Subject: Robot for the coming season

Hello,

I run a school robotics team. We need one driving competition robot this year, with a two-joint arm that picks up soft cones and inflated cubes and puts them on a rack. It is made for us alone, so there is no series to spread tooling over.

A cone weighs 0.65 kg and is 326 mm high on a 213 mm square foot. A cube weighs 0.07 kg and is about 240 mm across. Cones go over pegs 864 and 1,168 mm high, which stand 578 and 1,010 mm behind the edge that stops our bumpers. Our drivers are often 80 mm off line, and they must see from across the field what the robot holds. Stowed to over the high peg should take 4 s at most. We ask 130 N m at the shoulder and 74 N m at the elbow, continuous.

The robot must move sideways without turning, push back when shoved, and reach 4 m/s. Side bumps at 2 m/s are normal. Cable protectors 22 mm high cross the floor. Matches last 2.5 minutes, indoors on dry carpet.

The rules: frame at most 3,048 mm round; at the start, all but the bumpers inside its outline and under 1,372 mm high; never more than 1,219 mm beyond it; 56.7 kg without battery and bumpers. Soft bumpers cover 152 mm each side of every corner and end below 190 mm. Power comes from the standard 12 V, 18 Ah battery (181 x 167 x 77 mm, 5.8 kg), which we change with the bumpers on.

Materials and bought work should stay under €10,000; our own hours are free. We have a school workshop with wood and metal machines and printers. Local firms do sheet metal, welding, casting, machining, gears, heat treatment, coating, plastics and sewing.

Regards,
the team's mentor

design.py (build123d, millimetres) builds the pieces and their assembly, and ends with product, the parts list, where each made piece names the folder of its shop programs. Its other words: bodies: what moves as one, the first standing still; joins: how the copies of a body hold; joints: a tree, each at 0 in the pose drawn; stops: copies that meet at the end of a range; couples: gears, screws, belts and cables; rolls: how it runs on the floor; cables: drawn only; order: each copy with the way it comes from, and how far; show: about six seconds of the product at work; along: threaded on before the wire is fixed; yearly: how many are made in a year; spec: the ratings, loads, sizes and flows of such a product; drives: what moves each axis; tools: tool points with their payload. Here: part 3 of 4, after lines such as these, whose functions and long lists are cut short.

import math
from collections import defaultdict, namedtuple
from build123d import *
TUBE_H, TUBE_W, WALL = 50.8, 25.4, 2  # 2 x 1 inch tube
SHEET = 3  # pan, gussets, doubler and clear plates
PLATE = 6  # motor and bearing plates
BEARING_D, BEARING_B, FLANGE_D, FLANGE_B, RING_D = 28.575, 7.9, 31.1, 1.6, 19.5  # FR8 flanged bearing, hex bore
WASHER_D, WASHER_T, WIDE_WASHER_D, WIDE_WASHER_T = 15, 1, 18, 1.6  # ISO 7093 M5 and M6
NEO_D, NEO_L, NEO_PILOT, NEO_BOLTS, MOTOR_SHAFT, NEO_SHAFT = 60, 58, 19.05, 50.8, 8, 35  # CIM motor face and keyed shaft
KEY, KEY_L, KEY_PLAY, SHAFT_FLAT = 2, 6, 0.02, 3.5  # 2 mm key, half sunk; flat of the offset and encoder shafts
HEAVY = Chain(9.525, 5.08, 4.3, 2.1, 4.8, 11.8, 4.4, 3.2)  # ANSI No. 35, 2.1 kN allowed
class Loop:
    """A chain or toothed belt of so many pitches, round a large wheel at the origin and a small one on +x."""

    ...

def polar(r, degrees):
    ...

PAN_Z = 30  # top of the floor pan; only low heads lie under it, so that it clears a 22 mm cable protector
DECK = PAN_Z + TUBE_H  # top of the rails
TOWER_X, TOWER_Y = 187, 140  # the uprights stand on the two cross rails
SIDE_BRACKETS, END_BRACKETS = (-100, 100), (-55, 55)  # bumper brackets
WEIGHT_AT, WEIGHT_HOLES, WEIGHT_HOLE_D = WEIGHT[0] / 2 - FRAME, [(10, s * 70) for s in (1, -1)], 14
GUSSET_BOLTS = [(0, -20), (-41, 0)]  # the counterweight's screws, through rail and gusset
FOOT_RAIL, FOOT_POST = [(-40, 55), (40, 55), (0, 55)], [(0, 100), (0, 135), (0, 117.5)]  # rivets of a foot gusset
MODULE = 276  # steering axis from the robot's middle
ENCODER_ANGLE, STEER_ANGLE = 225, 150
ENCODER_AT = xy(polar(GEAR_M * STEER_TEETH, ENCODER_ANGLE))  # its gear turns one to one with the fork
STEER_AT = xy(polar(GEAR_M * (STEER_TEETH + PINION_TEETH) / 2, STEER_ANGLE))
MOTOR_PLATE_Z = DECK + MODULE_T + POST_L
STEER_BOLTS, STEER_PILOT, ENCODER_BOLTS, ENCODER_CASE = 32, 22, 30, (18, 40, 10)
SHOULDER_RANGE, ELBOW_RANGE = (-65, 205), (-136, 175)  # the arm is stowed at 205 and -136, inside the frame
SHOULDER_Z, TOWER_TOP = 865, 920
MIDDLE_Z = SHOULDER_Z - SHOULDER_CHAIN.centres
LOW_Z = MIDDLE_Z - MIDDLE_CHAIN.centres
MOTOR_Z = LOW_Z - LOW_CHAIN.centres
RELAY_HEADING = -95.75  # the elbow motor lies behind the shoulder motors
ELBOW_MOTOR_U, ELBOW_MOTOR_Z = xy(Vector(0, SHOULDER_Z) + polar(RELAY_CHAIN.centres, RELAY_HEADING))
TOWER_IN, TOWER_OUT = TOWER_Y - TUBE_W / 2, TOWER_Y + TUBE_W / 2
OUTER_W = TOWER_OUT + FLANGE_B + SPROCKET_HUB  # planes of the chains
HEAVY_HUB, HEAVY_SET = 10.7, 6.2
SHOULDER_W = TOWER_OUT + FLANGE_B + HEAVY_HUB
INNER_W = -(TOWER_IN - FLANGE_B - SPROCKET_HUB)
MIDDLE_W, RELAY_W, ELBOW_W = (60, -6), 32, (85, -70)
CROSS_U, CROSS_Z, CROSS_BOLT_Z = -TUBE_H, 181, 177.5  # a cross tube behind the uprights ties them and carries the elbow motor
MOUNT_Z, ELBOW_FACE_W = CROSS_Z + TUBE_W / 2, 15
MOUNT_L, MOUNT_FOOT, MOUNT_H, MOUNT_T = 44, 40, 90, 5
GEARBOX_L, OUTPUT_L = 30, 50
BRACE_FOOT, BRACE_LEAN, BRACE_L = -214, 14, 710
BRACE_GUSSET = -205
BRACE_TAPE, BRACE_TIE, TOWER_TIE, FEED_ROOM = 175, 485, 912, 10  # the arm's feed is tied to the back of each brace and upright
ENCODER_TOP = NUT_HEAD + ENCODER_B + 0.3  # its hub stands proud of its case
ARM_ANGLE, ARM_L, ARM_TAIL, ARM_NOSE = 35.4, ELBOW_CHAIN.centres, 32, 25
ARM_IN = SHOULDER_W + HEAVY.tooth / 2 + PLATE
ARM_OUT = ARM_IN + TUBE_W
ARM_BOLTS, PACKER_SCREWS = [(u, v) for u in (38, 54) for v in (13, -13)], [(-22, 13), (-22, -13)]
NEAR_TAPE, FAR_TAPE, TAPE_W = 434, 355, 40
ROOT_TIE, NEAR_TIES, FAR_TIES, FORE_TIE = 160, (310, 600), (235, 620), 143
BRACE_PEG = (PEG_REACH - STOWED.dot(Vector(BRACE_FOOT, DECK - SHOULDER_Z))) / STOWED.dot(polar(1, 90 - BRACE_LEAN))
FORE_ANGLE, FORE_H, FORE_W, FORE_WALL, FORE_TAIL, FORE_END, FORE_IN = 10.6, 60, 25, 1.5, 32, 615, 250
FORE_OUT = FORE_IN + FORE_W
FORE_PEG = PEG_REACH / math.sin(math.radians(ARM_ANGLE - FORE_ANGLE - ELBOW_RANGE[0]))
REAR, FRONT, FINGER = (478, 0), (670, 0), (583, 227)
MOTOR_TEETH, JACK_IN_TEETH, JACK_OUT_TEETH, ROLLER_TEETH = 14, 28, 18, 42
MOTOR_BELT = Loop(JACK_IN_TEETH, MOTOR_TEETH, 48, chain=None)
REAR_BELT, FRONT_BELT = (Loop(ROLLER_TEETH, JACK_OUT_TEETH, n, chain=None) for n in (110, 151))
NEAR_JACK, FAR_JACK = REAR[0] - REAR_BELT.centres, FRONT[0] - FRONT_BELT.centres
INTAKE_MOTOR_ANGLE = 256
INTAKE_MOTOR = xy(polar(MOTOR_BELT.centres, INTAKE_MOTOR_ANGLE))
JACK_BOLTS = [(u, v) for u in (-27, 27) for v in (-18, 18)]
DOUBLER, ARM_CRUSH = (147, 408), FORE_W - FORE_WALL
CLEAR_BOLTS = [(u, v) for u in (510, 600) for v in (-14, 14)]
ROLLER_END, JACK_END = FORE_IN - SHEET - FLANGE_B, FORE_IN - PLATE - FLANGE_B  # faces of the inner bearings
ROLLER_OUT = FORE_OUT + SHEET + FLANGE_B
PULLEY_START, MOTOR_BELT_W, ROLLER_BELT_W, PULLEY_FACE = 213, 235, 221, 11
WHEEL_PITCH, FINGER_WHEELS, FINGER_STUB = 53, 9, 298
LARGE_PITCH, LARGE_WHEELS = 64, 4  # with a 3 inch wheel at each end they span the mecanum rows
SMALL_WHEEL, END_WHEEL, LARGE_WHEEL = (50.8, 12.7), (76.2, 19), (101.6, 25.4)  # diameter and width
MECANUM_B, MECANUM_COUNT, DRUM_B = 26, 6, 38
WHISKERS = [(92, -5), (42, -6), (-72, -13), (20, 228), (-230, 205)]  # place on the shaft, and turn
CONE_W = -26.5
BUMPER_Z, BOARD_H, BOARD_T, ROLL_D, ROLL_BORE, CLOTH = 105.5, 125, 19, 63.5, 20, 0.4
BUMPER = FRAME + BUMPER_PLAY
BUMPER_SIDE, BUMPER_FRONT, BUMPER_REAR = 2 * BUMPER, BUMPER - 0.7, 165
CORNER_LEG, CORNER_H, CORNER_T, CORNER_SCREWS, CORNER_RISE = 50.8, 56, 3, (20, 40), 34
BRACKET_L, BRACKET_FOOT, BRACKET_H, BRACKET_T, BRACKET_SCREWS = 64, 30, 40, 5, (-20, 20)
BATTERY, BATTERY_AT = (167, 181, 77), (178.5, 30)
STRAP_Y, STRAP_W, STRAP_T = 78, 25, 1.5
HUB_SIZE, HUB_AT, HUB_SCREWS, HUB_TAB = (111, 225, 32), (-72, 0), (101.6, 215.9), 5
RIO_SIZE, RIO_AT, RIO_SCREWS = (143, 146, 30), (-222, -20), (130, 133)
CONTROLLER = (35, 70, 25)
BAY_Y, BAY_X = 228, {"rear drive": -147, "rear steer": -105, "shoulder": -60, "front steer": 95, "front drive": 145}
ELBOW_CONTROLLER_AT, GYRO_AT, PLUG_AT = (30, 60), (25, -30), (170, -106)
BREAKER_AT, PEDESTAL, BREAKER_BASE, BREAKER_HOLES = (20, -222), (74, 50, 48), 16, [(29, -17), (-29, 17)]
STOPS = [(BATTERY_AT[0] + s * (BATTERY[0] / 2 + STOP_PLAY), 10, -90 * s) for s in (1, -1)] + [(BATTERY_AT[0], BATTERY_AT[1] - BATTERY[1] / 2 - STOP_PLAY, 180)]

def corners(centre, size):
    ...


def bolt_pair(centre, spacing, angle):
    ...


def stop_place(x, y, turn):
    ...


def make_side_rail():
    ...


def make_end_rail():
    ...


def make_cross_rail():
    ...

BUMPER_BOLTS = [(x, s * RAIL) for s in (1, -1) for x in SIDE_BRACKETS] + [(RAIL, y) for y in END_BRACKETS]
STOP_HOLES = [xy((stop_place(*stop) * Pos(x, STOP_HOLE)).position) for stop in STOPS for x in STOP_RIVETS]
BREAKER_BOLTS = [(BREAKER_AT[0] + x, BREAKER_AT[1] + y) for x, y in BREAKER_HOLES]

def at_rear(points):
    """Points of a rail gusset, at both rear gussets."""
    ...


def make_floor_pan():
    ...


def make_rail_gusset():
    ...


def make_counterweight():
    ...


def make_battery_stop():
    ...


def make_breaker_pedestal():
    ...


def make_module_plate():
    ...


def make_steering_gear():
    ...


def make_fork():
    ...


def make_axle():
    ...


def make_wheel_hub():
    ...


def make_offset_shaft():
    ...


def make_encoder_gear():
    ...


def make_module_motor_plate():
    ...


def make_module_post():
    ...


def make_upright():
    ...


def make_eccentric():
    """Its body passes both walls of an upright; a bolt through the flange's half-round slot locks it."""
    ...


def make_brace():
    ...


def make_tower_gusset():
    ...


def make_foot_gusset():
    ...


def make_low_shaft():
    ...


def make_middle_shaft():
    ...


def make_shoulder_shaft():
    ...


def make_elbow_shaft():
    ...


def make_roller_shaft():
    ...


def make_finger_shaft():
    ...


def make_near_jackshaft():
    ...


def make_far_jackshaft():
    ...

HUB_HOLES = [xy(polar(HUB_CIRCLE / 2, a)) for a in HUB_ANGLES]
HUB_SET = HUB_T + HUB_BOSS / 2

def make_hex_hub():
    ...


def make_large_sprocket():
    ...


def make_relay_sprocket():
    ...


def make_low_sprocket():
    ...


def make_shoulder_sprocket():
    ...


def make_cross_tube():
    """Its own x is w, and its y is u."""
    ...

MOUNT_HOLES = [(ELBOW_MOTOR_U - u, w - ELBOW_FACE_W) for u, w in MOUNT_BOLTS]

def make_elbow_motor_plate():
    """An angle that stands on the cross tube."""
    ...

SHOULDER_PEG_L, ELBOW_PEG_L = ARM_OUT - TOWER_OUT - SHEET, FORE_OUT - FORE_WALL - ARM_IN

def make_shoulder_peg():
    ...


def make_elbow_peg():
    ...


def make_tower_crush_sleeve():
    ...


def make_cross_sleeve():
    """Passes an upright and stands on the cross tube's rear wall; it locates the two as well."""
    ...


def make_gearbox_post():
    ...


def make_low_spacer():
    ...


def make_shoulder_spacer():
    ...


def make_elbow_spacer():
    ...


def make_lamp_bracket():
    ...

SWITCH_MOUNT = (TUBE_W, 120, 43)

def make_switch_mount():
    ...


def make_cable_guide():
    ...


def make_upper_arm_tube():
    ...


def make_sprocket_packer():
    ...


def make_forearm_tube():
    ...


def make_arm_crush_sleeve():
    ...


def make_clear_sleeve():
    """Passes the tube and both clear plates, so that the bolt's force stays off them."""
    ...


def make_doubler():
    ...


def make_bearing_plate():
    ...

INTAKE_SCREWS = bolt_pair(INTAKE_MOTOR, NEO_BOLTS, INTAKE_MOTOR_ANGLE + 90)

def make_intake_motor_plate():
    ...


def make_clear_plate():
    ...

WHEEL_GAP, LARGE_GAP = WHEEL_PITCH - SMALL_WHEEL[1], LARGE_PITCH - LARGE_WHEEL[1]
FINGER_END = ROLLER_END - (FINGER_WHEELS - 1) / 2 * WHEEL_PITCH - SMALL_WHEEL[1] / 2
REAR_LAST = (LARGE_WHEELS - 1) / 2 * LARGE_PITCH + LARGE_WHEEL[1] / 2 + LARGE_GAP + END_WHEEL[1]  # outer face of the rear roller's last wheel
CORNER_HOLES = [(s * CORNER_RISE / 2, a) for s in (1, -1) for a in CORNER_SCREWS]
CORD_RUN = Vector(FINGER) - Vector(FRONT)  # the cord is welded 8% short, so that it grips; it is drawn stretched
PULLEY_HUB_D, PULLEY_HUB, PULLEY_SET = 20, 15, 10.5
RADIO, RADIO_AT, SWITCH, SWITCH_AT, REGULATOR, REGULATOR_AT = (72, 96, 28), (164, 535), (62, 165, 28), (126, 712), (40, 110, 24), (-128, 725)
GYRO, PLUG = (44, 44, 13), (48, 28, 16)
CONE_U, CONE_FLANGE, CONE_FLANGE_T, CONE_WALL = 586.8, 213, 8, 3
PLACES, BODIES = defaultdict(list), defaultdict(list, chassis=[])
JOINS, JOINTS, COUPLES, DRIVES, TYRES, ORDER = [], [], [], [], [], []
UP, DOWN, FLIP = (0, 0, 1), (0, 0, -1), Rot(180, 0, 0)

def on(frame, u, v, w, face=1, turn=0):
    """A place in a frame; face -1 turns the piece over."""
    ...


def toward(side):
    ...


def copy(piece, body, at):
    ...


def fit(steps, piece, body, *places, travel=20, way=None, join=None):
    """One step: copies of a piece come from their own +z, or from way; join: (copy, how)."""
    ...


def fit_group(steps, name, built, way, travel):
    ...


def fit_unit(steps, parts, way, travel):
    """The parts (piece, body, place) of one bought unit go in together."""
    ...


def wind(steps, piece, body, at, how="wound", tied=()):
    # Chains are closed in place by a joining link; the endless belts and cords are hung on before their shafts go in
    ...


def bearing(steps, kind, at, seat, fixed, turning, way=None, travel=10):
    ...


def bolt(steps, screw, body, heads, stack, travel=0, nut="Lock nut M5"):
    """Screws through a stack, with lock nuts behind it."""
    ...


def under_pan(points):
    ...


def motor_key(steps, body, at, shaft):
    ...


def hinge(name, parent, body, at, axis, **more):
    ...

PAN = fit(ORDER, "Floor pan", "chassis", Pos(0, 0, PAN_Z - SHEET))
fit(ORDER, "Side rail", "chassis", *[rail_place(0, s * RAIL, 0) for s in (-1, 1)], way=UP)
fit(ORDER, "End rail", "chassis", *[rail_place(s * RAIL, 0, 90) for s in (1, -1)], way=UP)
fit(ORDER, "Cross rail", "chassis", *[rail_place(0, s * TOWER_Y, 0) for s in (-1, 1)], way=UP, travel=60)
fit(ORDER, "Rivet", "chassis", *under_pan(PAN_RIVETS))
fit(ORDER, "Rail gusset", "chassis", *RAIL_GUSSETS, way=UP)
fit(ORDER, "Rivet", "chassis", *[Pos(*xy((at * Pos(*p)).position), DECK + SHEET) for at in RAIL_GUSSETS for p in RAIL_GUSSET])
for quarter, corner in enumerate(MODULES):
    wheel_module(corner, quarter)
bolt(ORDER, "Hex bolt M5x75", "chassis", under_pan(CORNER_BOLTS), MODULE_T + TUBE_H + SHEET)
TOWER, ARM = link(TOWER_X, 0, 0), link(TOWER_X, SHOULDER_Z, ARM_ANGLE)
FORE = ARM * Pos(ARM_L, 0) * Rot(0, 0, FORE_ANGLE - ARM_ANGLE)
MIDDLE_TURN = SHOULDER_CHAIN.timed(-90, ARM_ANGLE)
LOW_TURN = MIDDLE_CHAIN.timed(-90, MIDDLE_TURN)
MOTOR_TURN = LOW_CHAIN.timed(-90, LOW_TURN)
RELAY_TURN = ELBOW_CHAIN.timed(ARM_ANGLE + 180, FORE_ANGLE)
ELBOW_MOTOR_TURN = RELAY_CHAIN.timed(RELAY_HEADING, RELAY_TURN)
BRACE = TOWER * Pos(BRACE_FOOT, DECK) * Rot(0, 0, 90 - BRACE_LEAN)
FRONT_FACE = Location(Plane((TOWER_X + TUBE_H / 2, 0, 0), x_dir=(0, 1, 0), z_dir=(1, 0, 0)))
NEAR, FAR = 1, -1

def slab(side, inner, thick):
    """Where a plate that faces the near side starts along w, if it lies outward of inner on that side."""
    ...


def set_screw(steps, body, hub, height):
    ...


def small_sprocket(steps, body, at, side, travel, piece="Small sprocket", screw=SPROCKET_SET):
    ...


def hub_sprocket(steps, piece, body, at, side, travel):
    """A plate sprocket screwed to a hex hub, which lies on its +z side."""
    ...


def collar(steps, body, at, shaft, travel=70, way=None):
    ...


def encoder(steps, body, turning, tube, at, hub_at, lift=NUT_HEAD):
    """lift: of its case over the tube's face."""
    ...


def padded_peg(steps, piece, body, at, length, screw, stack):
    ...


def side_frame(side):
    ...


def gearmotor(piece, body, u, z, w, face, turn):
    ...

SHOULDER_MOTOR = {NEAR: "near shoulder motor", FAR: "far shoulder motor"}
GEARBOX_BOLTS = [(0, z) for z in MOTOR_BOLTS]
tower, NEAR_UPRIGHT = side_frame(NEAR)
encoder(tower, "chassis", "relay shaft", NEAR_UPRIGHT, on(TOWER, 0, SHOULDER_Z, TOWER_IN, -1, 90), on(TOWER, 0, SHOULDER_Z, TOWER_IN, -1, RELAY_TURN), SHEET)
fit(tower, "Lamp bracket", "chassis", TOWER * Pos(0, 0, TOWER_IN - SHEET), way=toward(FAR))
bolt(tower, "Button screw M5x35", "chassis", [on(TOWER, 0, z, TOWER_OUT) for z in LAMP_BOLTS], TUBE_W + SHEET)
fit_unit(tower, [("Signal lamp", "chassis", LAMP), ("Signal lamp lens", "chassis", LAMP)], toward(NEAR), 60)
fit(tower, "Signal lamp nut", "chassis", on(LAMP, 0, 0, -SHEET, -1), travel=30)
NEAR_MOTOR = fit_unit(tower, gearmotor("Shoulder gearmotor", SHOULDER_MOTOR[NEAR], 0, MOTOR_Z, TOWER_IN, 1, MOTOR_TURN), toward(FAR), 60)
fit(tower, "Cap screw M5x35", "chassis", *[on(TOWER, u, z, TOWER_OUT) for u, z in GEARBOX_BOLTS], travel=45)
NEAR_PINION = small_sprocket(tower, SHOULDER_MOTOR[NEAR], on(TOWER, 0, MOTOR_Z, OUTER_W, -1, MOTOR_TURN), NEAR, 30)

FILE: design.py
LOW_SHAFT = fit(tower, "Low shaft", "low shaft", on(TOWER, 0, LOW_Z, 0, 1, LOW_TURN), way=toward(FAR), travel=70)
LOW_PINIONS = [small_sprocket(tower, "low shaft", on(TOWER, 0, LOW_Z, w, face, LOW_TURN), FAR, 260) for w, face in zip(MIDDLE_W, (1, -1))]
fit(tower, "Middle shaft", "middle shaft", on(TOWER, 0, MIDDLE_Z, 0, 1, MIDDLE_TURN), way=toward(FAR), travel=60)
MIDDLE_WHEELS = [hub_sprocket(tower, "Large sprocket", "middle shaft", on(TOWER, 0, MIDDLE_Z, w, face, MIDDLE_TURN), FAR, 260) for w, face in zip(MIDDLE_W, (1, -1))]
SHOULDER_SHAFT = fit(tower, "Shoulder shaft", "relay shaft", on(TOWER, 0, SHOULDER_Z, 0, 1, RELAY_TURN), way=toward(FAR), travel=150)
RELAY_PINIONS = [small_sprocket(tower, "relay shaft", on(TOWER, 0, SHOULDER_Z, ELBOW_W[0], 1, RELAY_TURN), FAR, 320)]
RELAY_WHEEL = hub_sprocket(tower, "Relay sprocket", "relay shaft", on(TOWER, 0, SHOULDER_Z, RELAY_W, 1, RELAY_TURN), FAR, 280)
RELAY_PINIONS.append(small_sprocket(tower, "relay shaft", on(TOWER, 0, SHOULDER_Z, ELBOW_W[1], -1, RELAY_TURN), FAR, 160))
collar(tower, "relay shaft", on(TOWER, 0, SHOULDER_Z, FLANGE_B - TOWER_IN, 1, RELAY_TURN), SHOULDER_SHAFT, 110, toward(FAR))
FAR_LOW = hub_sprocket(tower, "Low sprocket", "low shaft", on(TOWER, 0, LOW_Z, INNER_W, 1, LOW_TURN), FAR, 90)

built, FAR_UPRIGHT = side_frame(FAR)
fit(built, "Gearbox post", "chassis", *[on(TOWER, u, z, -TOWER_IN) for u, z in GEARBOX_BOLTS])
far_drive = []
fit_unit(far_drive, gearmotor("Shoulder gearmotor", SHOULDER_MOTOR[FAR], 0, MOTOR_Z, TUBE_W - TOWER_IN, -1, MOTOR_TURN), UP, 0)
FAR_PINION = small_sprocket(far_drive, SHOULDER_MOTOR[FAR], on(TOWER, 0, MOTOR_Z, INNER_W, -1, MOTOR_TURN), FAR, 50)
fit_group(built, "far shoulder drive", far_drive, toward(NEAR), 60)
fit(built, "Cap screw M5x60", "chassis", *[on(TOWER, u, z, -TOWER_OUT, -1) for u, z in GEARBOX_BOLTS], travel=70)
padded_peg(built, "Shoulder peg", "chassis", on(BRACE, BRACE_PEG, 0, -TOWER_OUT - SHEET, -1), SHOULDER_PEG_L, "Button screw M6x45", TUBE_W + 2 * SHEET)
fit_group(tower, "far side frame", built, toward(FAR), 120)

built, MOUNT = [], Pos(TOWER_X + ELBOW_MOTOR_U, -ELBOW_FACE_W, MOUNT_Z) * Rot(0, 0, 180)
fit(built, "Cross tube", "chassis", Pos(TOWER_X + CROSS_U, 0, CROSS_Z) * Rot(0, 0, -90))
fit(built, "Tower crush sleeve", "chassis", *[MOUNT * Pos(x, y, WALL - TUBE_W) for x, y in MOUNT_HOLES], travel=30)
fit(built, "Elbow motor plate", "chassis", MOUNT)
bolt(built, "Button screw M5x40", "chassis", [on(MOUNT, x, y, -TUBE_W, -1) for x, y in MOUNT_HOLES], TUBE_W + MOUNT_T)
ELBOW_MOTOR = fit_unit(built, gearmotor("Elbow gearmotor", "elbow motor", ELBOW_MOTOR_U, ELBOW_MOTOR_Z, ELBOW_FACE_W, 1, ELBOW_MOTOR_TURN), toward(FAR), 60)
fit(built, "Cap screw M5x16", "chassis", *[on(TOWER, u, z, ELBOW_FACE_W + MOUNT_T) for u, z in bolt_pair((ELBOW_MOTOR_U, ELBOW_MOTOR_Z), NEO_BOLTS, 90)], travel=50)
ELBOW_PINION = small_sprocket(built, "elbow motor", on(TOWER, ELBOW_MOTOR_U, ELBOW_MOTOR_Z, RELAY_W, 1, ELBOW_MOTOR_TURN), NEAR, 45)
fit_group(tower, "elbow drive", built, toward(NEAR), 330)
CROSS_BOLTS = [FRONT_FACE * Pos(s * TOWER_Y, CROSS_BOLT_Z) for s in (1, -1)]
fit(tower, "Cross sleeve", "chassis", *[at * Pos(0, 0, WALL - 2 * TUBE_H) for at in CROSS_BOLTS], travel=110)
for seats in (CROSS_BOLTS, [at * Pos(0, 0, -2 * TUBE_H) * FLIP for at in CROSS_BOLTS]):
    fit(tower, "Wide washer", "chassis", *seats)
bolt(tower, "Cap screw M6x120", "chassis", [at * Pos(0, 0, WIDE_WASHER_T) for at in CROSS_BOLTS], 2 * (TUBE_H + WIDE_WASHER_T), nut="Lock nut M6")
fit(tower, "Low spacer", "low shaft", on(TOWER, 0, LOW_Z, TOWER_OUT + FLANGE_B), travel=40)
NEAR_LOW = hub_sprocket(tower, "Low sprocket", "low shaft", on(TOWER, 0, LOW_Z, OUTER_W, 1, LOW_TURN), NEAR, 40)
collar(tower, "low shaft", on(TOWER, 0, LOW_Z, -TOWER_OUT - SHEET - FLANGE_B, -1, LOW_TURN + 180), LOW_SHAFT)
MIDDLE_PINIONS = [small_sprocket(tower, "middle shaft", on(TOWER, 0, MIDDLE_Z, side * SHOULDER_W, -side, MIDDLE_TURN), side, 25, "Shoulder pinion", HEAVY_SET) for side in (NEAR, FAR)]
fit_group(ORDER, "tower", tower, UP, 60)
for face in (1, -1):
    fit(ORDER, "Rivet", "chassis", *[on(TOWER, foot + u, z, side * TOWER_Y + face * (TUBE_W / 2 + SHEET), face) for side in (NEAR, FAR) for foot in (0, BRACE_GUSSET) for u, z in FOOT_RAIL])

fit(ORDER, "Battery stop", "chassis", *[stop_place(*stop) for stop in STOPS], travel=60)
fit(ORDER, "Rivet", "chassis", *under_pan(STOP_HOLES))
fit_unit(ORDER, [(piece, "chassis", Pos(*HUB_AT, PAN_Z)) for piece in ("Power hub", "Power hub levers")], UP, 130)
bolt(ORDER, "Button screw M5x16", "chassis", under_pan(corners(HUB_AT, HUB_SCREWS)), HUB_TAB + SHEET)
fit(ORDER, "Main controller", "chassis", Pos(*RIO_AT, PAN_Z), travel=60)
fit(ORDER, "Button screw M3x8", "chassis", *under_pan(corners(RIO_AT, RIO_SCREWS)))
fit(ORDER, "Motor controller", "chassis", *[Pos(x, s * BAY_Y, PAN_Z) for s in (1, -1) for x in BAY_X.values()], Pos(*ELBOW_CONTROLLER_AT, PAN_Z), travel=170, join=(PAN, "glue"))
fit(ORDER, "Gyro", "chassis", Pos(*GYRO_AT, PAN_Z), travel=60, join=(PAN, "glue"))
fit(ORDER, "Battery plug", "chassis", Pos(*PLUG_AT, PAN_Z), travel=60, join=(PAN, "glue"))
fit(ORDER, "Breaker pedestal", "chassis", Pos(*BREAKER_AT, PAN_Z), travel=60)
fit_unit(ORDER, [(piece, "chassis", Pos(*BREAKER_AT, PAN_Z + PEDESTAL[2])) for piece in ("Main breaker", "Main breaker button")], UP, 60)
bolt(ORDER, "Hex bolt M5x75", "chassis", under_pan(BREAKER_BOLTS), BREAKER_BASE + PEDESTAL[2] + SHEET)
fit(ORDER, "Counterweight", "chassis", Pos(WEIGHT_AT, 0, DECK + SHEET), travel=60)
fit(ORDER, "Hex bolt M5x70", "chassis", *under_pan(at_rear(GUSSET_BOLTS)), travel=75)

fit(ORDER, "Regulator", "chassis", FRONT_FACE * Pos(*REGULATOR_AT), join=(NEAR_UPRIGHT, "glue"))
radio = fit(ORDER, "Radio", "chassis", FRONT_FACE * Pos(*RADIO_AT), join=(FAR_UPRIGHT, "glue"))
mount = fit(ORDER, "Switch mount", "chassis", FRONT_FACE * Pos(TOWER_Y, SWITCH_AT[1]), join=(FAR_UPRIGHT, "glue"))
switch = fit(ORDER, "Network switch", "chassis", FRONT_FACE * Pos(*SWITCH_AT, SWITCH_MOUNT[2]), join=(mount, "glue"))
wind(ORDER, "Radio tie", "chassis", on(FRONT_FACE, 0, RADIO_AT[1] + 10, 0, 1, -90), "tied", [radio, FAR_UPRIGHT])
wind(ORDER, "Switch tie", "chassis", on(FRONT_FACE, 0, SWITCH_AT[1] - 29, 0, 1, -90), "tied", [switch, mount])
GUIDE_Z = 308
for y, upright in ((-TOWER_Y, NEAR_UPRIGHT), (TOWER_Y, FAR_UPRIGHT)):
    fit(ORDER, "Cable guide", "chassis", FRONT_FACE * Pos(y, GUIDE_Z), join=(upright, "glue"))


# ---- Upper arm
def upper_arm_side(side):
    steps = []
    tube = fit(steps, "Upper arm tube", "upper arm", on(ARM, 0, 0, side * (ARM_IN + TUBE_W / 2), side))
    for w, face in ((ARM_IN, -side), (ARM_OUT, side)):
        bearing(steps, "Hex bearing", on(TOWER, 0, SHOULDER_Z, side * w, face, RELAY_TURN), tube, "upper arm", "relay shaft")
        bearing(steps, "Hex bearing", on(FORE, 0, 0, side * w, face), tube, "upper arm", "forearm")
    fit(steps, "Sprocket packer", "upper arm", on(ARM, 0, 0, side * ARM_IN, -side))
    wheel = fit(steps, "Shoulder sprocket", "upper arm", on(ARM, 0, 0, side * SHOULDER_W, -side))
    fit(steps, "Button screw M5x10", "upper arm", *[on(ARM, u, v, side * (SHOULDER_W - HEAVY.tooth / 2), -side) for u, v in PACKER_SCREWS])
    fit(steps, "Arm crush sleeve", "upper arm", *[on(ARM, u, v, side * (ARM_IN + WALL), side) for u, v in ARM_BOLTS], travel=30)
    bolt(steps, "Button screw M5x45", "upper arm", [on(ARM, u, v, side * (SHOULDER_W - HEAVY.tooth / 2), -side) for u, v in ARM_BOLTS], HEAVY.tooth + PLATE + WALL + ARM_CRUSH)
    if side == NEAR:
        case = fit(steps, "Motor controller", "upper arm", on(ARM, NEAR_TAPE, 0, ARM_IN, -1, 90))
        wind(steps, "Near arm tape", "upper arm", ARM * Pos(NEAR_TAPE, 0, ARM_IN + TUBE_W / 2), tied=[tube, case])
    else:
        case = fit(steps, "Motor controller", "upper arm", on(ARM, FAR_TAPE, -(TUBE_H + CONTROLLER[0]) / 2, -ARM_IN - (TUBE_W + CONTROLLER[2]) / 2, 1, 90), way=-ARM.y_axis.direction)
        wind(steps, "Far arm tape", "upper arm", ARM * Pos(FAR_TAPE, 0, -ARM_IN - TUBE_W / 2), tied=[tube, case])
        encoder(steps, "upper arm", "forearm", tube, on(ARM, ARM_L, 0, -ARM_IN), on(FORE, 0, 0, -ARM_IN))  # reads the elbow one to one
    wind(steps, "Root tie", "upper arm", ARM * Pos(ROOT_TIE, 0, side * (ARM_IN + TUBE_W / 2)), "tied", [tube])
    for u in NEAR_TIES if side == NEAR else FAR_TIES:
        wind(steps, "Arm tie", "upper arm", ARM * Pos(u, 0, side * (ARM_IN + TUBE_W / 2)), "tied", [tube])
    fit(ORDER, "Shoulder spacer", "relay shaft", on(TOWER, 0, SHOULDER_Z, side * (TOWER_OUT + FLANGE_B), side), travel=110)
    fit_group(ORDER, tube + " with its sprocket", steps, toward(side), 160)
    return wheel


SHOULDER_WHEELS = [upper_arm_side(NEAR)]
encoder(ORDER, "upper arm", "relay shaft", "Upper arm tube-1", on(ARM, 0, 0, ARM_OUT), on(TOWER, 0, SHOULDER_Z, ARM_OUT, 1, RELAY_TURN))
collar(ORDER, "relay shaft", on(TOWER, 0, SHOULDER_Z, ARM_OUT + ENCODER_TOP, 1, RELAY_TURN), SHOULDER_SHAFT)
ELBOW_SHAFT = fit(ORDER, "Elbow shaft", "forearm", FORE, way=toward(FAR), travel=140)
collar(ORDER, "forearm", on(FORE, 0, 0, ARM_IN - FLANGE_B, -1), ELBOW_SHAFT, 475)
ELBOW_WHEELS = [hub_sprocket(ORDER, "Large sprocket", "forearm", on(FORE, 0, 0, w, face), FAR, 400) for w, face in zip(ELBOW_W, (-1, -1))]
collar(ORDER, "forearm", on(FORE, 0, 0, ENCODER_TOP - ARM_IN), ELBOW_SHAFT, 155, toward(FAR))
SHOULDER_WHEELS.append(upper_arm_side(FAR))
collar(ORDER, "relay shaft", on(TOWER, 0, SHOULDER_Z, -ARM_OUT - FLANGE_B, -1, RELAY_TURN), SHOULDER_SHAFT)

# ---- Forearm and intake: the near motor drives the rear roller, the far one the front roller
INTAKE = {NEAR: ("rear", NEAR_JACK, REAR_BELT, "Near"), FAR: ("front", FAR_JACK, FRONT_BELT, "Far")}
ROLLERS = {"rear roller": REAR, "front roller": FRONT, "finger roller": FINGER}
MOTOR_BELTS = {side: Loop(JACK_IN_TEETH, MOTOR_TEETH, MOTOR_BELT.pitches, chain=None) for side in INTAKE}
JACK_PULLEYS, CORD_PULLEYS = {}, {}


def forearm_side(side):
    which, jack, belt, word = INTAKE[side]
    shaft_body, rotor, steps = which + " jackshaft", which + " roller motor", []
    jack_turn = belt.timed(180, 0)
    motor_turn = MOTOR_BELTS[side].timed(INTAKE_MOTOR_ANGLE, jack_turn)
    outer = FORE_OUT + SHEET * (side == NEAR)
    tube = fit(steps, "Forearm tube", "forearm", on(FORE, 0, 0, side * (FORE_IN + FORE_W / 2), -side))
    fit(steps, "Arm crush sleeve", "forearm", *[on(FORE, u, v, side * (FORE_OUT - FORE_WALL), -side) for u, v in HUB_HOLES], travel=30)
    hub = on(FORE, 0, 0, side * FORE_OUT, side)
    fit(steps, "Hex hub", "forearm", hub)
    fit(steps, "Button screw M5x35", "forearm", *[on(FORE, u, v, side * FORE_IN, -side) for u, v in HUB_HOLES], travel=45)
    if side == NEAR:
        fit(steps, "Doubler", "forearm", on(FORE, 0, 0, FORE_OUT))
    else:
        padded_peg(steps, "Elbow peg", "forearm", on(FORE, FORE_PEG, 0, FORE_WALL - FORE_OUT), ELBOW_PEG_L, "Button screw M6x16", FORE_WALL)
    outside = fit(steps, "Bearing plate", "forearm", on(FORE, jack, 0, side * outer, side))
    inside = fit(steps, "Intake motor plate", "forearm", on(FORE, jack, 0, slab(side, FORE_IN - PLATE, PLATE)), way=toward(-side))
    bolt(steps, "Button screw M5x50", "forearm", [on(FORE, jack + u, v, side * (FORE_IN - PLATE), -side) for u, v in JACK_BOLTS], outer - FORE_IN + 2 * PLATE)
    bearing(steps, "Hex bearing", on(FORE, jack, 0, side * (outer + PLATE), side, jack_turn), outside, "forearm", shaft_body)
    bearing(steps, "Hex bearing", on(FORE, jack, 0, side * (FORE_IN - PLATE), -side, jack_turn), inside, "forearm", shaft_body)
    seat = FORE * Pos(jack + INTAKE_MOTOR[0], INTAKE_MOTOR[1])
    motor = fit_unit(steps, [("Intake motor", "forearm", on(seat, 0, 0, side * FORE_IN, -side, INTAKE_MOTOR_ANGLE)), ("Intake motor shaft", rotor, on(seat, 0, 0, side * FORE_IN, -side, motor_turn))], toward(side), 60)
    fit(steps, "Button screw M5x12", "forearm", *[on(FORE, jack + u, v, side * (FORE_IN - PLATE), -side) for u, v in INTAKE_SCREWS])
    on_shaft = on(seat, 0, 0, side * MOTOR_BELT_W, -side, motor_turn)
    motor_key(steps, rotor, on_shaft * Pos(0, 0, PULLEY_SET), motor[1])
    small = fit(steps, "Motor pulley", rotor, on_shaft, travel=35)
    fit(steps, "Set screw", rotor, on_shaft * Location(Plane(((MOTOR_SHAFT + KEY) / 2 + 6, 0, PULLEY_SET), z_dir=(1, 0, 0))), travel=10)
    shaft = fit(steps, word + " jackshaft", shaft_body, on(FORE, jack, 0, 0, side, jack_turn), travel=110)
    JACK_PULLEYS[side] = fit(steps, "Jack pulley", shaft_body, on(FORE, jack, 0, side * PULLEY_START, side, jack_turn), way=toward(-side), travel=50)
    collar(steps, shaft_body, on(FORE, jack, 0, side * PULLEY_START, -side, jack_turn), shaft)
    collar(steps, shaft_body, on(FORE, jack, 0, side * (outer + PLATE + FLANGE_B), side, (jack_turn + 30) % 60 - 30), shaft)
    loop = wind(steps, word + " motor belt", "forearm", on(FORE, jack, 0, side * MOTOR_BELT_W, 1, INTAKE_MOTOR_ANGLE))
    for inner, face in ((FORE_IN - SHEET, -side), (FORE_OUT, side)):
        plate = fit(steps, "Clear plate", "forearm", on(FORE, 0, 0, slab(side, inner, SHEET)), way=toward(face))
        for body, at in ROLLERS.items():
            bearing(steps, "Hex bearing", on(FORE, *at, side * (inner + SHEET * (face == side)), face), plate, "forearm", body)
        if face != side:
            CORD_PULLEYS[side] = [fit(steps, "Cord pulley", body, on(FORE, *ROLLERS[body], side * (FORE_IN + FORE_W / 2), side), travel=30) for body in ("finger roller", "front roller")]
    under_heads, under_nuts = ([on(FORE, u, v, side * w, face) for u, v in CLEAR_BOLTS] for w, face in ((FORE_IN - SHEET, -side), (FORE_OUT + SHEET, side)))
    fit(steps, "Clear sleeve", "forearm", *[at * FLIP for at in under_heads], travel=40)
    for seats in (under_heads, under_nuts):
        fit(steps, "Large washer", "forearm", *seats)
    bolt(steps, "Button screw M5x45", "forearm", [at * Pos(0, 0, WASHER_T) for at in under_heads], FORE_W + 2 * (SHEET + WASHER_T))
    wind(steps, "Forearm tie", "forearm", FORE * Pos(FORE_TIE, 0, side * (FORE_IN + FORE_W / 2)), "tied", [tube])
    fit(ORDER, "Elbow spacer", "forearm", on(FORE, 0, 0, side * (ARM_OUT + FLANGE_B), side), travel=110)
    fit_group(ORDER, word + " forearm side", steps, toward(side), 110)
    set_screw(ORDER, "forearm", hub, HUB_SET)
    hinge(shaft_body, "forearm", shaft_body, FORE * Pos(jack, 0, side * (FORE_IN + FORE_W / 2)), toward(NEAR))
    hinge(rotor, "forearm", rotor, seat * Pos(0, 0, side * FORE_IN), toward(NEAR))
    COUPLES.append({"follows": rotor, "drive": shaft_body, "between": [small, JACK_PULLEYS[side]], "belt": loop})
    DRIVES.append({"joint": which + " roller", "by": motor, "rated": 2.1, "peak": 4.2, "speed": 7290})  # through 4.7:1; 20 A running, 40 A at most


def thread_on(body, stack):
    """Slides (piece, length) onto a roller's shaft one after another, from the near bearing on; gives each one's name and far end."""
    w, placed = ROLLER_END, []
    for piece, length in stack:
        w -= length
        at = on(FORE, *ROLLERS[body], w + length, -1) if (piece, body) == ("Roller pulley", "front roller") else on(FORE, *ROLLERS[body], w)
        if piece.endswith("mecanum"):
            name = fit_unit(ORDER, [(piece + " hub", body, at), (piece + " rollers", body, at)], toward(FAR), round(w + length + 315))[0]
        elif piece == "Small wheel":
            name = fit_unit(ORDER, [(piece, body, at), (piece + " screws", body, at)], toward(FAR), round(w + length + 315))[0]
        else:
            name = fit(ORDER, piece, body, at, way=toward(FAR), travel=round(w + length + 315))
        placed.append((name, w))
    return placed


forearm_side(NEAR)
ROLLER_SHAFTS = {body: fit(ORDER, "Finger shaft" if body == "finger roller" else "Roller shaft", body, on(FORE, *at, 0), way=toward(FAR), travel=110) for body, at in ROLLERS.items()}
small, gap, pulley_length = ("Small wheel", SMALL_WHEEL[1]), ("Wheel spacer", WHEEL_GAP), ROLLER_END - PULLEY_START
large, large_gap, end = ("Large wheel", LARGE_WHEEL[1]), ("Large wheel spacer", LARGE_GAP), ("End wheel", END_WHEEL[1])
REAR_STACK = thread_on("rear roller", [("Roller pulley", pulley_length), ("Rear pulley spacer", PULLEY_START - REAR_LAST), end, large_gap, *[large, large_gap] * LARGE_WHEELS, end, ("Rear end spacer", ROLLER_END - REAR_LAST)])
# As the front roller draws a cone in from below, both mecanum rows push it toward the centre drum
FRONT_STACK = thread_on("front roller", [("Front end spacer", pulley_length - END_WHEEL[1]), *[end] * 3, *[("Right mecanum", MECANUM_B)] * MECANUM_COUNT, ("Centre drum", DRUM_B), *[("Left mecanum", MECANUM_B)] * MECANUM_COUNT, *[end] * 2, ("Roller pulley", pulley_length)])
FINGER_STACK = thread_on("finger roller", [("Finger end spacer", FINGER_END), *[small, gap] * (FINGER_WHEELS - 1), small, ("Finger end spacer", FINGER_END)])
forearm_side(FAR)
for body, at in ROLLERS.items():
    hinge(body, "forearm", body, FORE * Pos(*at), toward(NEAR))
    for side in (NEAR, FAR):
        collar(ORDER, body, on(FORE, *at, side * ROLLER_OUT, side), ROLLER_SHAFTS[body])
for w, turn in WHISKERS:
    wind(ORDER, "Whisker", "finger roller", on(FORE, *FINGER, w, 1, turn), "tied", [next(name for name, far_end in FINGER_STACK if far_end < w)])
for side, roller_pulley in ((NEAR, REAR_STACK[0][0]), (FAR, FRONT_STACK[-1][0])):
    which, jack, belt, word = INTAKE[side]
    loop = wind(ORDER, word + " roller belt", "forearm", on(FORE, *ROLLERS[which + " roller"], side * ROLLER_BELT_W, 1, 180))
    COUPLES.append({"follows": which + " jackshaft", "drive": which + " roller", "between": [JACK_PULLEYS[side], roller_pulley], "belt": loop})
    loop = wind(ORDER, "Cord", "forearm", on(FORE, *FRONT, side * (FORE_IN + FORE_W / 2), 1, math.degrees(math.atan2(CORD_RUN.Y, CORD_RUN.X))))
    COUPLES.append({"follows": "finger roller", "drive": "front roller", "between": CORD_PULLEYS[side], "belt": loop, "crossed": True})


def chain(piece, body, at, follows, drive, small_wheel, large_wheel):
    COUPLES.append({"follows": follows, "drive": drive, "between": [small_wheel, large_wheel], "belt": wind(ORDER, piece, body, at)})


for k, side in enumerate((NEAR, FAR)):
    chain("Shoulder chain", "chassis", on(TOWER, 0, SHOULDER_Z, side * SHOULDER_W, 1, -90), "middle shaft", "shoulder", MIDDLE_PINIONS[k], SHOULDER_WHEELS[k])
    chain("Middle chain", "chassis", on(TOWER, 0, MIDDLE_Z, MIDDLE_W[k], 1, -90), "low shaft", "middle shaft", LOW_PINIONS[k], MIDDLE_WHEELS[k])
    chain("Low chain", "chassis", on(TOWER, 0, LOW_Z, (OUTER_W, INNER_W)[k], 1, -90), SHOULDER_MOTOR[side], "low shaft", (NEAR_PINION, FAR_PINION)[k], (NEAR_LOW, FAR_LOW)[k])
    chain("Elbow chain", "upper arm", on(ARM, ARM_L, 0, ELBOW_W[k], 1, 180), "relay shaft", "elbow", RELAY_PINIONS[k], ELBOW_WHEELS[k])
    hinge(SHOULDER_MOTOR[side], "chassis", SHOULDER_MOTOR[side], TOWER * Pos(0, MOTOR_Z, side * TOWER_OUT), toward(NEAR))
chain("Relay chain", "chassis", on(TOWER, 0, SHOULDER_Z, RELAY_W, 1, RELAY_HEADING), "elbow motor", "relay shaft", ELBOW_PINION, RELAY_WHEEL)
JOINTS[:0] = [  # 270 degrees from 30 below level in front, over the top; the elbow bends 150 degrees up and folds 161 down
    {"name": "shoulder", "type": "hinge", "on": "chassis", "moves": "upper arm", "at": ARM.position, "axis": toward(NEAR), "range": SHOULDER_RANGE},
    {"name": "elbow", "type": "hinge", "on": "upper arm", "moves": "forearm", "at": FORE.position, "axis": toward(NEAR), "range": ELBOW_RANGE}]
hinge("middle shaft", "chassis", "middle shaft", TOWER * Pos(0, MIDDLE_Z), toward(NEAR))
hinge("low shaft", "chassis", "low shaft", TOWER * Pos(0, LOW_Z), toward(NEAR))
hinge("relay shaft", "upper arm", "relay shaft", ARM, toward(NEAR))  # it runs in the uprights' bearings too
hinge("elbow motor", "chassis", "elbow motor", TOWER * Pos(ELBOW_MOTOR_U, ELBOW_MOTOR_Z), toward(NEAR))  # it also turns 4.1 times the shoulder's angle
DRIVES += [  # shoulder: two NEOs at 17 A through 198:1; elbow: one NEO at 40 A through 93:1; a fifth is lost in the gearing
    {"joint": "shoulder", "by": NEAR_MOTOR, "rated": 130, "peak": 196, "speed": 90},  # both shoulder motors drive it, each held to 25 A
    {"joint": "elbow", "by": ELBOW_MOTOR, "rated": 74, "peak": 110, "speed": 120, "with": "shoulder"}]

# ---- The battery slides in over the front rail; with the bumpers on it is tilted in over them
battery = copy("Battery", "chassis", Pos(*BATTERY_AT, PAN_Z))
ORDER.append({"put": [battery], "path": [[0, 0, 57], [260, 0, 0]]})
wind(ORDER, "Battery strap", "chassis", Pos(BATTERY_AT[0], STRAP_Y, PAN_Z + (BATTERY[2] - SHEET) / 2), "threaded", [battery, PAN])


# ---- Bumpers
def bumper_run(word, at, length):
    steps = []
    board = fit(steps, word + " board", "chassis", at)
    for z in (1, -1):
        fit(steps, word + " roll", "chassis", at * Pos(0, 0, z * ROLL_D / 2), way=at.y_axis.direction, travel=70, join=(board, "glue"))
    cover = fit(steps, word + " cover", "chassis", at, way=at.x_axis.direction, travel=round(length + 170), join=(board, "glue"))  # wrapped round and glued to the board's back
    if length != BUMPER_SIDE:
        fit(steps, "Cover end", "chassis", at * Location(Plane.YZ.offset(length)), join=(cover, "sew"))
    return steps, cover


def bumper_half(side):
    half = Pos(0, 0, BUMPER_Z) * Rot(90 - 90 * side, 0, 0)
    steps, side_cover = bumper_run("Side", half * Pos(-BUMPER, BUMPER), BUMPER_SIDE)
    for word, end, length in (("Front", 1, BUMPER_FRONT), ("Rear", -1, BUMPER_REAR)):
        built, cover = bumper_run(word, on(half, end * BUMPER, BUMPER, 0, end, -90), length)
        fit_group(steps, cover + " on its board", built, (end, 0, 0), 90)
        JOINS.append([cover, side_cover, "sew"])
        corner = Location(Plane((end * BUMPER, side * BUMPER, BUMPER_Z + CORNER_RISE / 2), x_dir=(0, 0, end * side), z_dir=(0, -side, 0)))
        fit(steps, "Corner bracket", "chassis", corner, way=UP, travel=80)
        fit(steps, "Board screw", "chassis", *[corner * Pos(x, a, CORNER_T) for x, a in CORNER_HOLES])
        fit(steps, "Board screw", "chassis", *[corner * Pos(x, CORNER_T, a) * Rot(-90, 0, 0) for x, a in CORNER_HOLES])
    for at in [on(Pos(), x, side * BUMPER, DECK, 1, 90 + 90 * side) for x in SIDE_BRACKETS] + [on(Pos(), BUMPER, side * END_BRACKETS[1], DECK, 1, 90)]:
        fit(steps, "Bumper bracket", "chassis", at, way=at.y_axis.direction)
        fit(steps, "Bracket screw", "chassis", *[at * Pos(x, BRACKET_T, BUMPER_Z - DECK) * Rot(-90, 0, 0) for x in BRACKET_SCREWS], travel=25)
    fit_group(ORDER, side_cover + " half", steps, UP, 160)


bumper_half(1)
bumper_half(-1)
bolt(ORDER, "Hex bolt M5x70", "chassis", under_pan(BUMPER_BOLTS), BRACKET_T + TUBE_H + SHEET)

GRIP = FORE * Pos(CONE_U, 0, CONE_W) * Rot(-90, 0, 0)
fit(ORDER, "Cone", "cone", GRIP, way=-GRIP.z_axis.direction, travel=300)
JOINTS.append({"name": "cone", "type": "slide", "on": "forearm", "moves": "cone", "at": GRIP.position, "axis": -GRIP.z_axis.direction, "range": [0, 300], "comes_out": True, "holds_by": ["Cone-1", "Large wheel-3"]})


# ======== Harness
RED, BLACK, WHITE, YELLOW, BLUE, GREY = (colour + " rubber" for colour in ("red", "black", "white", "yellow", "#1c3a9c", "dark grey"))
PAIR, FEED, PHASES = (RED, BLACK), (RED, BLACK, YELLOW, YELLOW), (WHITE, RED, BLACK, GREY)
MAIN_D, LEAD_D, SIGNAL_D, LOOM_D = 7, 3.5, 2.5, 14
CABLES = []


def run(body, *points, frame=Pos()):
    """Corners of a cable's way on one body."""
    return [(body, (frame * Pos(*p)).position) for p in points]


def loom(d, finishes, way, across=(1, 0, 0), bend=8):
    """A bundle of leads, the first of them toward across, with its corners rounded over so many diameters."""
    legs = [b - a for (_, a), (_, b) in zip(way, way[1:])]
    a = legs[0].normalized()
    side = (Vector(across) - a * a.dot(Vector(across))).normalized()
    marks = [(*way[0], a, side)]
    for k, (body, corner) in enumerate(way[1:-1]):
        b = legs[k + 1].normalized()
        cut = min(bend * d, legs[k].length * (0.48 if k else 0.9), legs[k + 1].length * (0.48 if k + 2 < len(legs) else 0.9))
        turned = side - (a + b) * side.dot(b) / (1 + a.dot(b))
        marks += [(body, corner - a * cut, a, side), (body, corner + b * cut, b, turned)]
        a, side = b, turned
    marks.append((*way[-1], a, side))
    for k, finish in enumerate(finishes):
        lay = polar(d / 2 / math.sin(math.pi / len(finishes)) if len(finishes) > 1 else 0, 360 * k / len(finishes))
        CABLES.append({"d": d, "finish": finish, "through": [[body, [round(c, 2) for c in at + side * lay.X + along.cross(side) * lay.Y], [round(c, 4) for c in along]] for body, at, along, side in marks]})


def base_loom(d, finishes, *points, **more):
    loom(d, finishes, run("chassis", *points), **more)


# Battery, plug, main breaker and hub
base_loom(MAIN_D, [RED], (274, 102, 93), (299, 102, 93), (299, 80, 140), (299, -20, 140), (296, -110, 120), (250, -112, 40), (194, -112, 38), across=UP)
base_loom(MAIN_D, [BLACK], (274, -42, 93), (298, -42, 93), (290, -92, 80), (245, -100, 38), (194, -100, 38), across=UP)
base_loom(MAIN_D, [RED], (146, -112, 38), (100, -112, 38), (92, -104, 150), (80, -222, 150), (48, -222, 150), (48, -222, 108), across=(0, 1, 0))
base_loom(MAIN_D, [RED], (-8, -222, 108), (-8, -222, 150), (-95, -200, 140), (-88, -103, 130), (-72, -103, 62))
base_loom(MAIN_D, [BLACK], (146, -100, 38), (60, -100, 38), (25, -95, 46), (-16.5, -95, 46), across=UP)

LEVER_Z, CASE_Z, LEAD_Z = PAN_Z + HUB_SIZE[2] + 8, PAN_Z + CONTROLLER[2], PAN_Z + CONTROLLER[2] / 2
BAY_IN, BAY_OUT = BAY_Y - CONTROLLER[1] / 2, BAY_Y + CONTROLLER[1] / 2


def lever(row, y):
    return HUB_AT[0] + 36 * row, y, LEVER_Z


for j in (1, -1):
    # Hub to the controllers in the side bays, over the cross rail
    for name, row, y, high, over in (("rear drive", -1, 45, 118, -150), ("rear steer", -1, 63, 106, -128), ("shoulder", -1, 81, 98, -108), ("front steer", 1, 81, 104, 56), ("front drive", 1, 63, 122, 76)):
        x = BAY_X[name]
        base_loom(LEAD_D, PAIR, lever(row, j * y), (lever(row, 0)[0], j * y, high), (over, j * 112, high), (over, j * 168, high), (x, j * 172, 72), (x, j * 172, LEAD_Z), (x, j * BAY_IN, LEAD_Z), across=(0, 1, 0))
    # Controllers to the motors of the wheel modules, and the steering encoders back
    for i, end in ((1, "front"), (-1, "rear")):
        drive, steer = abs(BAY_X[end + " drive"]), abs(BAY_X[end + " steer"])
        in_corner = lambda *points: [(i * x, j * y, z) for x, y, z in points]
        rise = lambda x, z: [(x, BAY_OUT, LEAD_Z), (x, BAY_OUT + 22, LEAD_Z), (x, BAY_OUT + 22, z)]
        can, sensor, far, near = MODULE + polar(NEO_D / 2, ENCODER_ANGLE).X, MODULE + ENCODER_AT[0], MODULE + STEER_AT[1], MODULE + STEER_AT[0]
        base_loom(LEAD_D, PHASES, *in_corner(*rise(drive, 120), (180, 245, 160), (225, 225, 150), (can, can, 150)))
        last = [(near - 50, far, 152), (near - 17.5, far, 152)] if i == j else [(220, 190, 165), (far - 35, near - 35, 152), (far - 12.4, near - 12.4, 152)]
        base_loom(LEAD_D, PHASES, *in_corner(*rise(steer, 150), (steer + 45, far + 6 if i == j else 200, 152), *last))
        top = MOTOR_PLATE_Z + PLATE + ENCODER_CASE[2]
        base_loom(SIGNAL_D, [BLACK], *in_corner((sensor, sensor, top), (sensor, sensor, 144), (140, 235, 135), (steer, 250, 100), (steer, 250, CASE_Z)))
    # Shoulder motors
    x, can = BAY_X["shoulder"], TOWER_IN - GEARBOX_L - 20 - TUBE_W * (j > 0)
    base_loom(LEAD_D, PHASES, (x, j * BAY_OUT, LEAD_Z), (x, j * (BAY_OUT + 22), LEAD_Z), (x, j * (BAY_OUT + 22), 110), (60, j * 200, 190), (92, j * can, 298), (152, j * can, 290), (TOWER_X - 15, j * can, MOTOR_Z + 26))
    # CAN from case to case along the bay, and on to the main controller or the hub
    stations = sorted(BAY_X.values())
    for x0, x1 in zip(stations, stations[1:]):
        high = 76 if x1 - x0 < 60 else 70
        base_loom(SIGNAL_D, [YELLOW], (x0 + 10, j * 205, CASE_Z), (x0 + 10, j * 205, high + 8), *[(x, j * 182, high) for x in (x0 + 32, x1 - 32) if x1 - x0 > 60], (x1 - 10, j * 205, high + 8), (x1 - 10, j * 205, CASE_Z))
    last = (-200, 41, 60) if j > 0 else (-100, -103, 62)
    base_loom(SIGNAL_D, [YELLOW], (stations[0] - 10, j * 205, CASE_Z), (stations[0] - 10, j * 205, 95), (-175, j * 120, 92), (last[0], last[1], 88), last)

# Elbow motor, gyro, main controller
x, y = ELBOW_CONTROLLER_AT
base_loom(LEAD_D, PAIR, lever(1, 45), (-36, 45, 95), (-2, 100, 85), (x, 114, 72), (x, 114, LEAD_Z), (x, y + CONTROLLER[1] / 2, LEAD_Z), across=(0, 1, 0))
base_loom(LEAD_D, PHASES, (x, y - CONTROLLER[1] / 2, LEAD_Z), (x, 3, LEAD_Z), (x, 3, 130), (45, 35, ELBOW_MOTOR_Z), (TOWER_X + ELBOW_MOTOR_U - NEO_D / 2, 35, ELBOW_MOTOR_Z))
base_loom(SIGNAL_D, PAIR, lever(1, -9), (-36, -9, 90), (12, -30, 85), (12, -30, PAN_Z + GYRO[2]), across=(0, 1, 0))
base_loom(SIGNAL_D, PAIR, lever(-1, 9), (-108, 9, 92), (-164, 9, 92), (-164, 9, PAN_Z + RIO_SIZE[2]), across=(0, 1, 0))
base_loom(SIGNAL_D, [YELLOW], (155, 205, CASE_Z), (155, 205, 110), (100, 168, 135), (66, 110, 138), (x + 10, 85, 100), (x + 10, 85, CASE_Z))

# Tower: regulator, radio, network switch, lamp and the shoulder's encoder
base_loom(SIGNAL_D, PAIR, lever(1, -27), (-36, -27, 110), (20, -112, 200), (100, -114, 520), (150, -112, 640), (220, -112, 640), (220, -112, 670))
base_loom(SIGNAL_D, PAIR, (228, -138, 670), (228, -138, 620), (217, -114, 585), (217, -114, 450), (222, -140, 390), (222, -140, 200), (268, -119, 130), (268, -119, 45), (299, -80, 40), (299, 80, 40), (270, 116, 45), (270, 116, 130), (222, 140, 200), (222, 140, 400), (226, 118, 450), (240, 118, 585), (269, 112, 600), (269, 112, 629.5), across=(0, 1, 0))
base_loom(4, [BLACK], (269, 140, 629.5), (269, 140, 606), (226, 164, 612), (226, 164, 583))
base_loom(LOOM_D, [BLUE], (283.4, 140, 745), (316, 140, 745), (316, 82, 725), (235, 82, 655), (160, 92, 612), (104, 100, 437), (50, 100, 270), (-40, 20, 170), (-222, 20, 150), (-222, 20, 65), across=UP, bend=4)
base_loom(SIGNAL_D, PAIR, (241, -103.3, 520), (241, -88, 520), (190, -100, 470), (110, -108, 470), (20, -102, 180), (-190, -81, 130), (-190, -81, 60))
base_loom(SIGNAL_D, [BLACK], (TOWER_X + 37, -118, SHOULDER_Z), (238, -118, SHOULDER_Z), (234, -103, 815), (150, -103, 790), (100, -100, 520), (16, -94, 190), (-182, -70, 140), (-182, -81, 100), (-182, -81, 60), across=UP)

# Arm: a feed goes up each brace and over the tower's top, where some 300 mm of it hang free for the shoulder's whole turn.
# It hangs inboard of the upright, and crosses the chain's plane only at the root tie, well outside sprocket and chain.
BUNDLE, ARM_MID = FEED_ROOM / 2, ARM_IN + TUBE_W / 2  # from a tube's face to the middle of its leads
NEAR_RUN, FAR_RUN, UNDER_ARM, UNDER_FORE = ARM_IN - BUNDLE, -ARM_OUT - BUNDLE, -TUBE_H / 2 - BUNDLE, -FORE_H / 2 - BUNDLE
NEAR_CASE, FAR_CASE = (0, ARM_IN - CONTROLLER[2] / 2), (-(TUBE_H + CONTROLLER[0]) / 2, -ARM_MID)
GYRO_Z, BACK = PAN_Z + GYRO[2], (-1, 0, 0)
CAN_STARTS = {  # the bus goes out to each arm controller and back: (point, direction) from a node to the feed
    FAR: [[((40, 35, CASE_Z), UP), ((5, 33, 92), BACK)], [((38, -20, GYRO_Z), UP), ((5, 8, 98), (-0.8, 0.6, 0))]],
    NEAR: [[((38, -42, GYRO_Z), UP), ((2, -44, 98), BACK)], [((155, -205, CASE_Z), UP), ((110, -172, 128), (-0.7, 0.7, 0)), ((10, -68, 104), (-0.8, 0.6, 0))]]}

for side, y in ((NEAR, -45), (FAR, 27)):
    w, behind = side * TOWER_Y, TUBE_W / 2 + BUNDLE
    way = run("chassis", (-36, y, 130), (-36, y, 160)) + run("chassis", (115, 45, side * 112), (BRACE_TAPE + 40, behind, w), (BRACE_L + 10, behind, w), frame=BRACE)
    way += run("chassis", (UNDER_ARM, 830, w), (UNDER_ARM, TOWER_TOP + 30, w), (56, TOWER_TOP + 30, w), (62, SHOULDER_Z, side * 114), frame=TOWER)
    to_tie = (105, -55, side * 114), (ROOT_TIE - 20, UNDER_ARM, side * ARM_MID)
    if side == NEAR:
        to_case = (225, UNDER_ARM, ARM_MID), (255, UNDER_ARM - 3, NEAR_RUN - 3), (285, 0, NEAR_RUN), (340, 0, NEAR_RUN), (375, *NEAR_CASE), (NEAR_TAPE - CONTROLLER[1] / 2, *NEAR_CASE)
    else:
        to_case = (ROOT_TIE + 14, UNDER_ARM, -ARM_MID), (196, UNDER_ARM - 3, FAR_RUN - 3), (219, 0, FAR_RUN), (250, 0, FAR_RUN), (275, FAR_CASE[0], FAR_RUN), (298, *FAR_CASE), (FAR_TAPE - CONTROLLER[1] / 2, *FAR_CASE)
    loom(LEAD_D, FEED, way + run("upper arm", *to_tie, *to_case, frame=ARM), across=(0, 1, 0))
    for lead, start in zip(CABLES[-len(FEED):], [[(lever(1, y + s * LEAD_D / 2), UP)] for s in (1, -1)] + CAN_STARTS[side]):
        lead["through"][:0] = [["chassis", at, along] for at, along in start]

# The encoders on the upper arm go to the arm controller of their side
loom(SIGNAL_D, [BLACK], run("upper arm", (0, 37, ARM_OUT + 6), (0, 52, ARM_OUT + 6), (-46, 36, ARM_OUT + 6), (-46, -40, ARM_OUT + 6), (30, -40, ARM_OUT), (90, UNDER_ARM + 2, ARM_MID + 7), (235, UNDER_ARM + 2, ARM_MID + 7),
                            (262, UNDER_ARM, NEAR_RUN), (290, 7, NEAR_RUN + 2), (340, 7, NEAR_RUN + 2), (NEAR_TAPE - CONTROLLER[1] / 2, 12, NEAR_CASE[1]), frame=ARM), across=(0, 1, 0))
loom(SIGNAL_D, [BLACK], run("upper arm", (ARM_L, 37, 6 - ARM_IN), (ARM_L, 52, 6 - ARM_IN), (665, 36, FAR_RUN), (640, 7, FAR_RUN + 2), (470, 7, FAR_RUN + 2), (435, -52, FAR_RUN), (415, -54, -ARM_MID), (FAR_TAPE + CONTROLLER[1] / 2, -54, -ARM_MID), frame=ARM), across=(0, 1, 0))

# The intake motors' leads take one loose turn round the elbow's spacer, which opens and closes as the elbow bends
COIL = 24
for side, jack in ((NEAR, NEAR_JACK), (FAR, FAR_JACK)):
    u, v, w = jack + INTAKE_MOTOR[0], INTAKE_MOTOR[1], side * (FORE_IN + FORE_W / 2)
    if side == NEAR:
        from_case = (NEAR_TAPE + CONTROLLER[1] / 2, *NEAR_CASE), (495, *NEAR_CASE), (530, 0, NEAR_RUN), (620, 0, NEAR_RUN), (635, UNDER_ARM - 3, NEAR_RUN), (655, UNDER_ARM - 3, ARM_OUT + 9)
        to_motor = (u - 65, UNDER_FORE, w), (u - 35, v - 39, w), (u + 40, v - 39, w), (u + 48, v, w), (u + NEO_D / 2, v, w)
    else:
        from_case = (FAR_TAPE + CONTROLLER[1] / 2, *FAR_CASE), (415, *FAR_CASE), (445, FAR_CASE[0], FAR_RUN), (475, 0, FAR_RUN), (630, 0, FAR_RUN), (665, -COIL, FAR_RUN - 4)
        to_motor = (175, UNDER_FORE, w), (205, -78, w), (235, -128, w), (290, -128, w), (u - 62, v, w), (u - NEO_D / 2, v, w)
    way = run("upper arm", *from_case, (ARM_L + COIL, -COIL, side * 209), (ARM_L + COIL, COIL, side * 216), frame=ARM)
    way += run("forearm", (-COIL, COIL + 8, side * 226), (-COIL, -COIL, side * 236), (70, UNDER_FORE - 1, side * 243), (115, UNDER_FORE, w), *to_motor, frame=FORE)
    loom(LEAD_D, (BLACK, RED, BLACK, BLACK), way, across=(0, 1, 0))


def copies(name, shape):
    return [at * shape for at in PLACES[name]]


def made(name, material, finish):
    return {"folder": name.lower().replace(" ", "_"), "material": material, "finish": finish}


def unit(sold_as, material, finish, grams, **more):
    return {"bought": sold_as, "material": material, "finish": finish, "grams": grams, **more}


def tapped(d, pitch, start, end):
    return {"male": False, "d": d, "pitch": pitch, "from": start, "to": end}


def face_threads(d, pitch, spacing, depth):
    return [tapped(d, pitch, (0, s * spacing / 2, 0), (0, s * spacing / 2, -depth)) for s in (1, -1)]


def foot_threads(spacing):
    return [tapped(3, 0.5, (x, y, 0), (x, y, 7)) for x, y in corners((0, 0), spacing)]


if __name__ == "__main__":
    assembly = Compound(children=[
        *copies("Floor pan", make_floor_pan()),  # Floor pan
        *copies("Side rail", make_side_rail()),  # Side rail
        *copies("End rail", make_end_rail()),  # End rail
        *copies("Cross rail", make_cross_rail()),  # Cross rail
        *copies("Rail gusset", make_rail_gusset()),  # Rail gusset
        *copies("Counterweight", make_counterweight()),  # Counterweight
        *copies("Battery stop", make_battery_stop()),  # Battery stop
        *copies("Breaker pedestal", make_breaker_pedestal()),  # Breaker pedestal
        *copies("Module plate", make_module_plate()),  # Module plate
        *copies("Steering gear", make_steering_gear()),  # Steering gear
        *copies("Fork", make_fork()),  # Fork
        *copies("Axle", make_axle()),  # Axle
        *copies("Wheel hub", make_wheel_hub()),  # Wheel hub
        *copies("Offset shaft", make_offset_shaft()),  # Offset shaft
        *copies("Encoder gear", make_encoder_gear()),  # Encoder gear
        *copies("Module motor plate", make_module_motor_plate()),  # Module motor plate
        *copies("Module post", make_module_post()),  # Module post
        *copies("Upright", make_upright()),  # Upright
        *copies("Eccentric", make_eccentric()),  # Eccentric
        *copies("Cross tube", make_cross_tube()),  # Cross tube
        *copies("Cross sleeve", make_cross_sleeve()),  # Cross sleeve
        *copies("Shoulder peg", make_shoulder_peg()),  # Shoulder peg
        *copies("Brace", make_brace()),  # Brace
        *copies("Tower gusset", make_tower_gusset()),  # Tower gusset
        *copies("Foot gusset", make_foot_gusset()),  # Foot gusset
        *copies("Low shaft", make_low_shaft()),  # Low shaft
        *copies("Middle shaft", make_middle_shaft()),  # Middle shaft
        *copies("Shoulder shaft", make_shoulder_shaft()),  # Shoulder shaft
        *copies("Elbow shaft", make_elbow_shaft()),  # Elbow shaft
        *copies("Hex hub", make_hex_hub()),  # Hex hub
        *copies("Large sprocket", make_large_sprocket()),  # Large sprocket
        *copies("Relay sprocket", make_relay_sprocket()),  # Relay sprocket
        *copies("Low sprocket", make_low_sprocket()),  # Low sprocket
        *copies("Shoulder sprocket", make_shoulder_sprocket()),  # Shoulder sprocket
        *copies("Elbow motor plate", make_elbow_motor_plate()),  # Elbow motor plate
        *copies("Gearbox post", make_gearbox_post()),  # Gearbox post
        *copies("Tower crush sleeve", make_tower_crush_sleeve()),  # Tower crush sleeve
        *copies("Arm crush sleeve", make_arm_crush_sleeve()),  # Arm crush sleeve
        *copies("Low spacer", make_low_spacer()),  # Low spacer
        *copies("Shoulder spacer", make_shoulder_spacer()),  # Shoulder spacer
        *copies("Elbow spacer", make_elbow_spacer()),  # Elbow spacer
        *copies("Lamp bracket", make_lamp_bracket()),  # Lamp bracket
        *copies("Switch mount", make_switch_mount()),  # Switch mount
        *copies("Cable guide", make_cable_guide()),  # Cable guide
        *copies("Upper arm tube", make_upper_arm_tube()),  # Upper arm tube
        *copies("Sprocket packer", make_sprocket_packer()),  # Sprocket packer
        *copies("Forearm tube", make_forearm_tube()),  # Forearm tube
        *copies("Elbow peg", make_elbow_peg()),  # Elbow peg
        *copies("Clear sleeve", make_clear_sleeve()),  # Clear sleeve
        *copies("Doubler", make_doubler()),  # Doubler
        *copies("Bearing plate", make_bearing_plate()),  # Bearing plate
        *copies("Intake motor plate", make_intake_motor_plate()),  # Intake motor plate
        *copies("Clear plate", make_clear_plate()),  # Clear plate
        *copies("Roller shaft", make_roller_shaft()),  # Roller shaft
        *copies("Finger shaft", make_finger_shaft()),  # Finger shaft
        *copies("Near jackshaft", make_near_jackshaft()),  # Near jackshaft
        *copies("Far jackshaft", make_far_jackshaft()),  # Far jackshaft
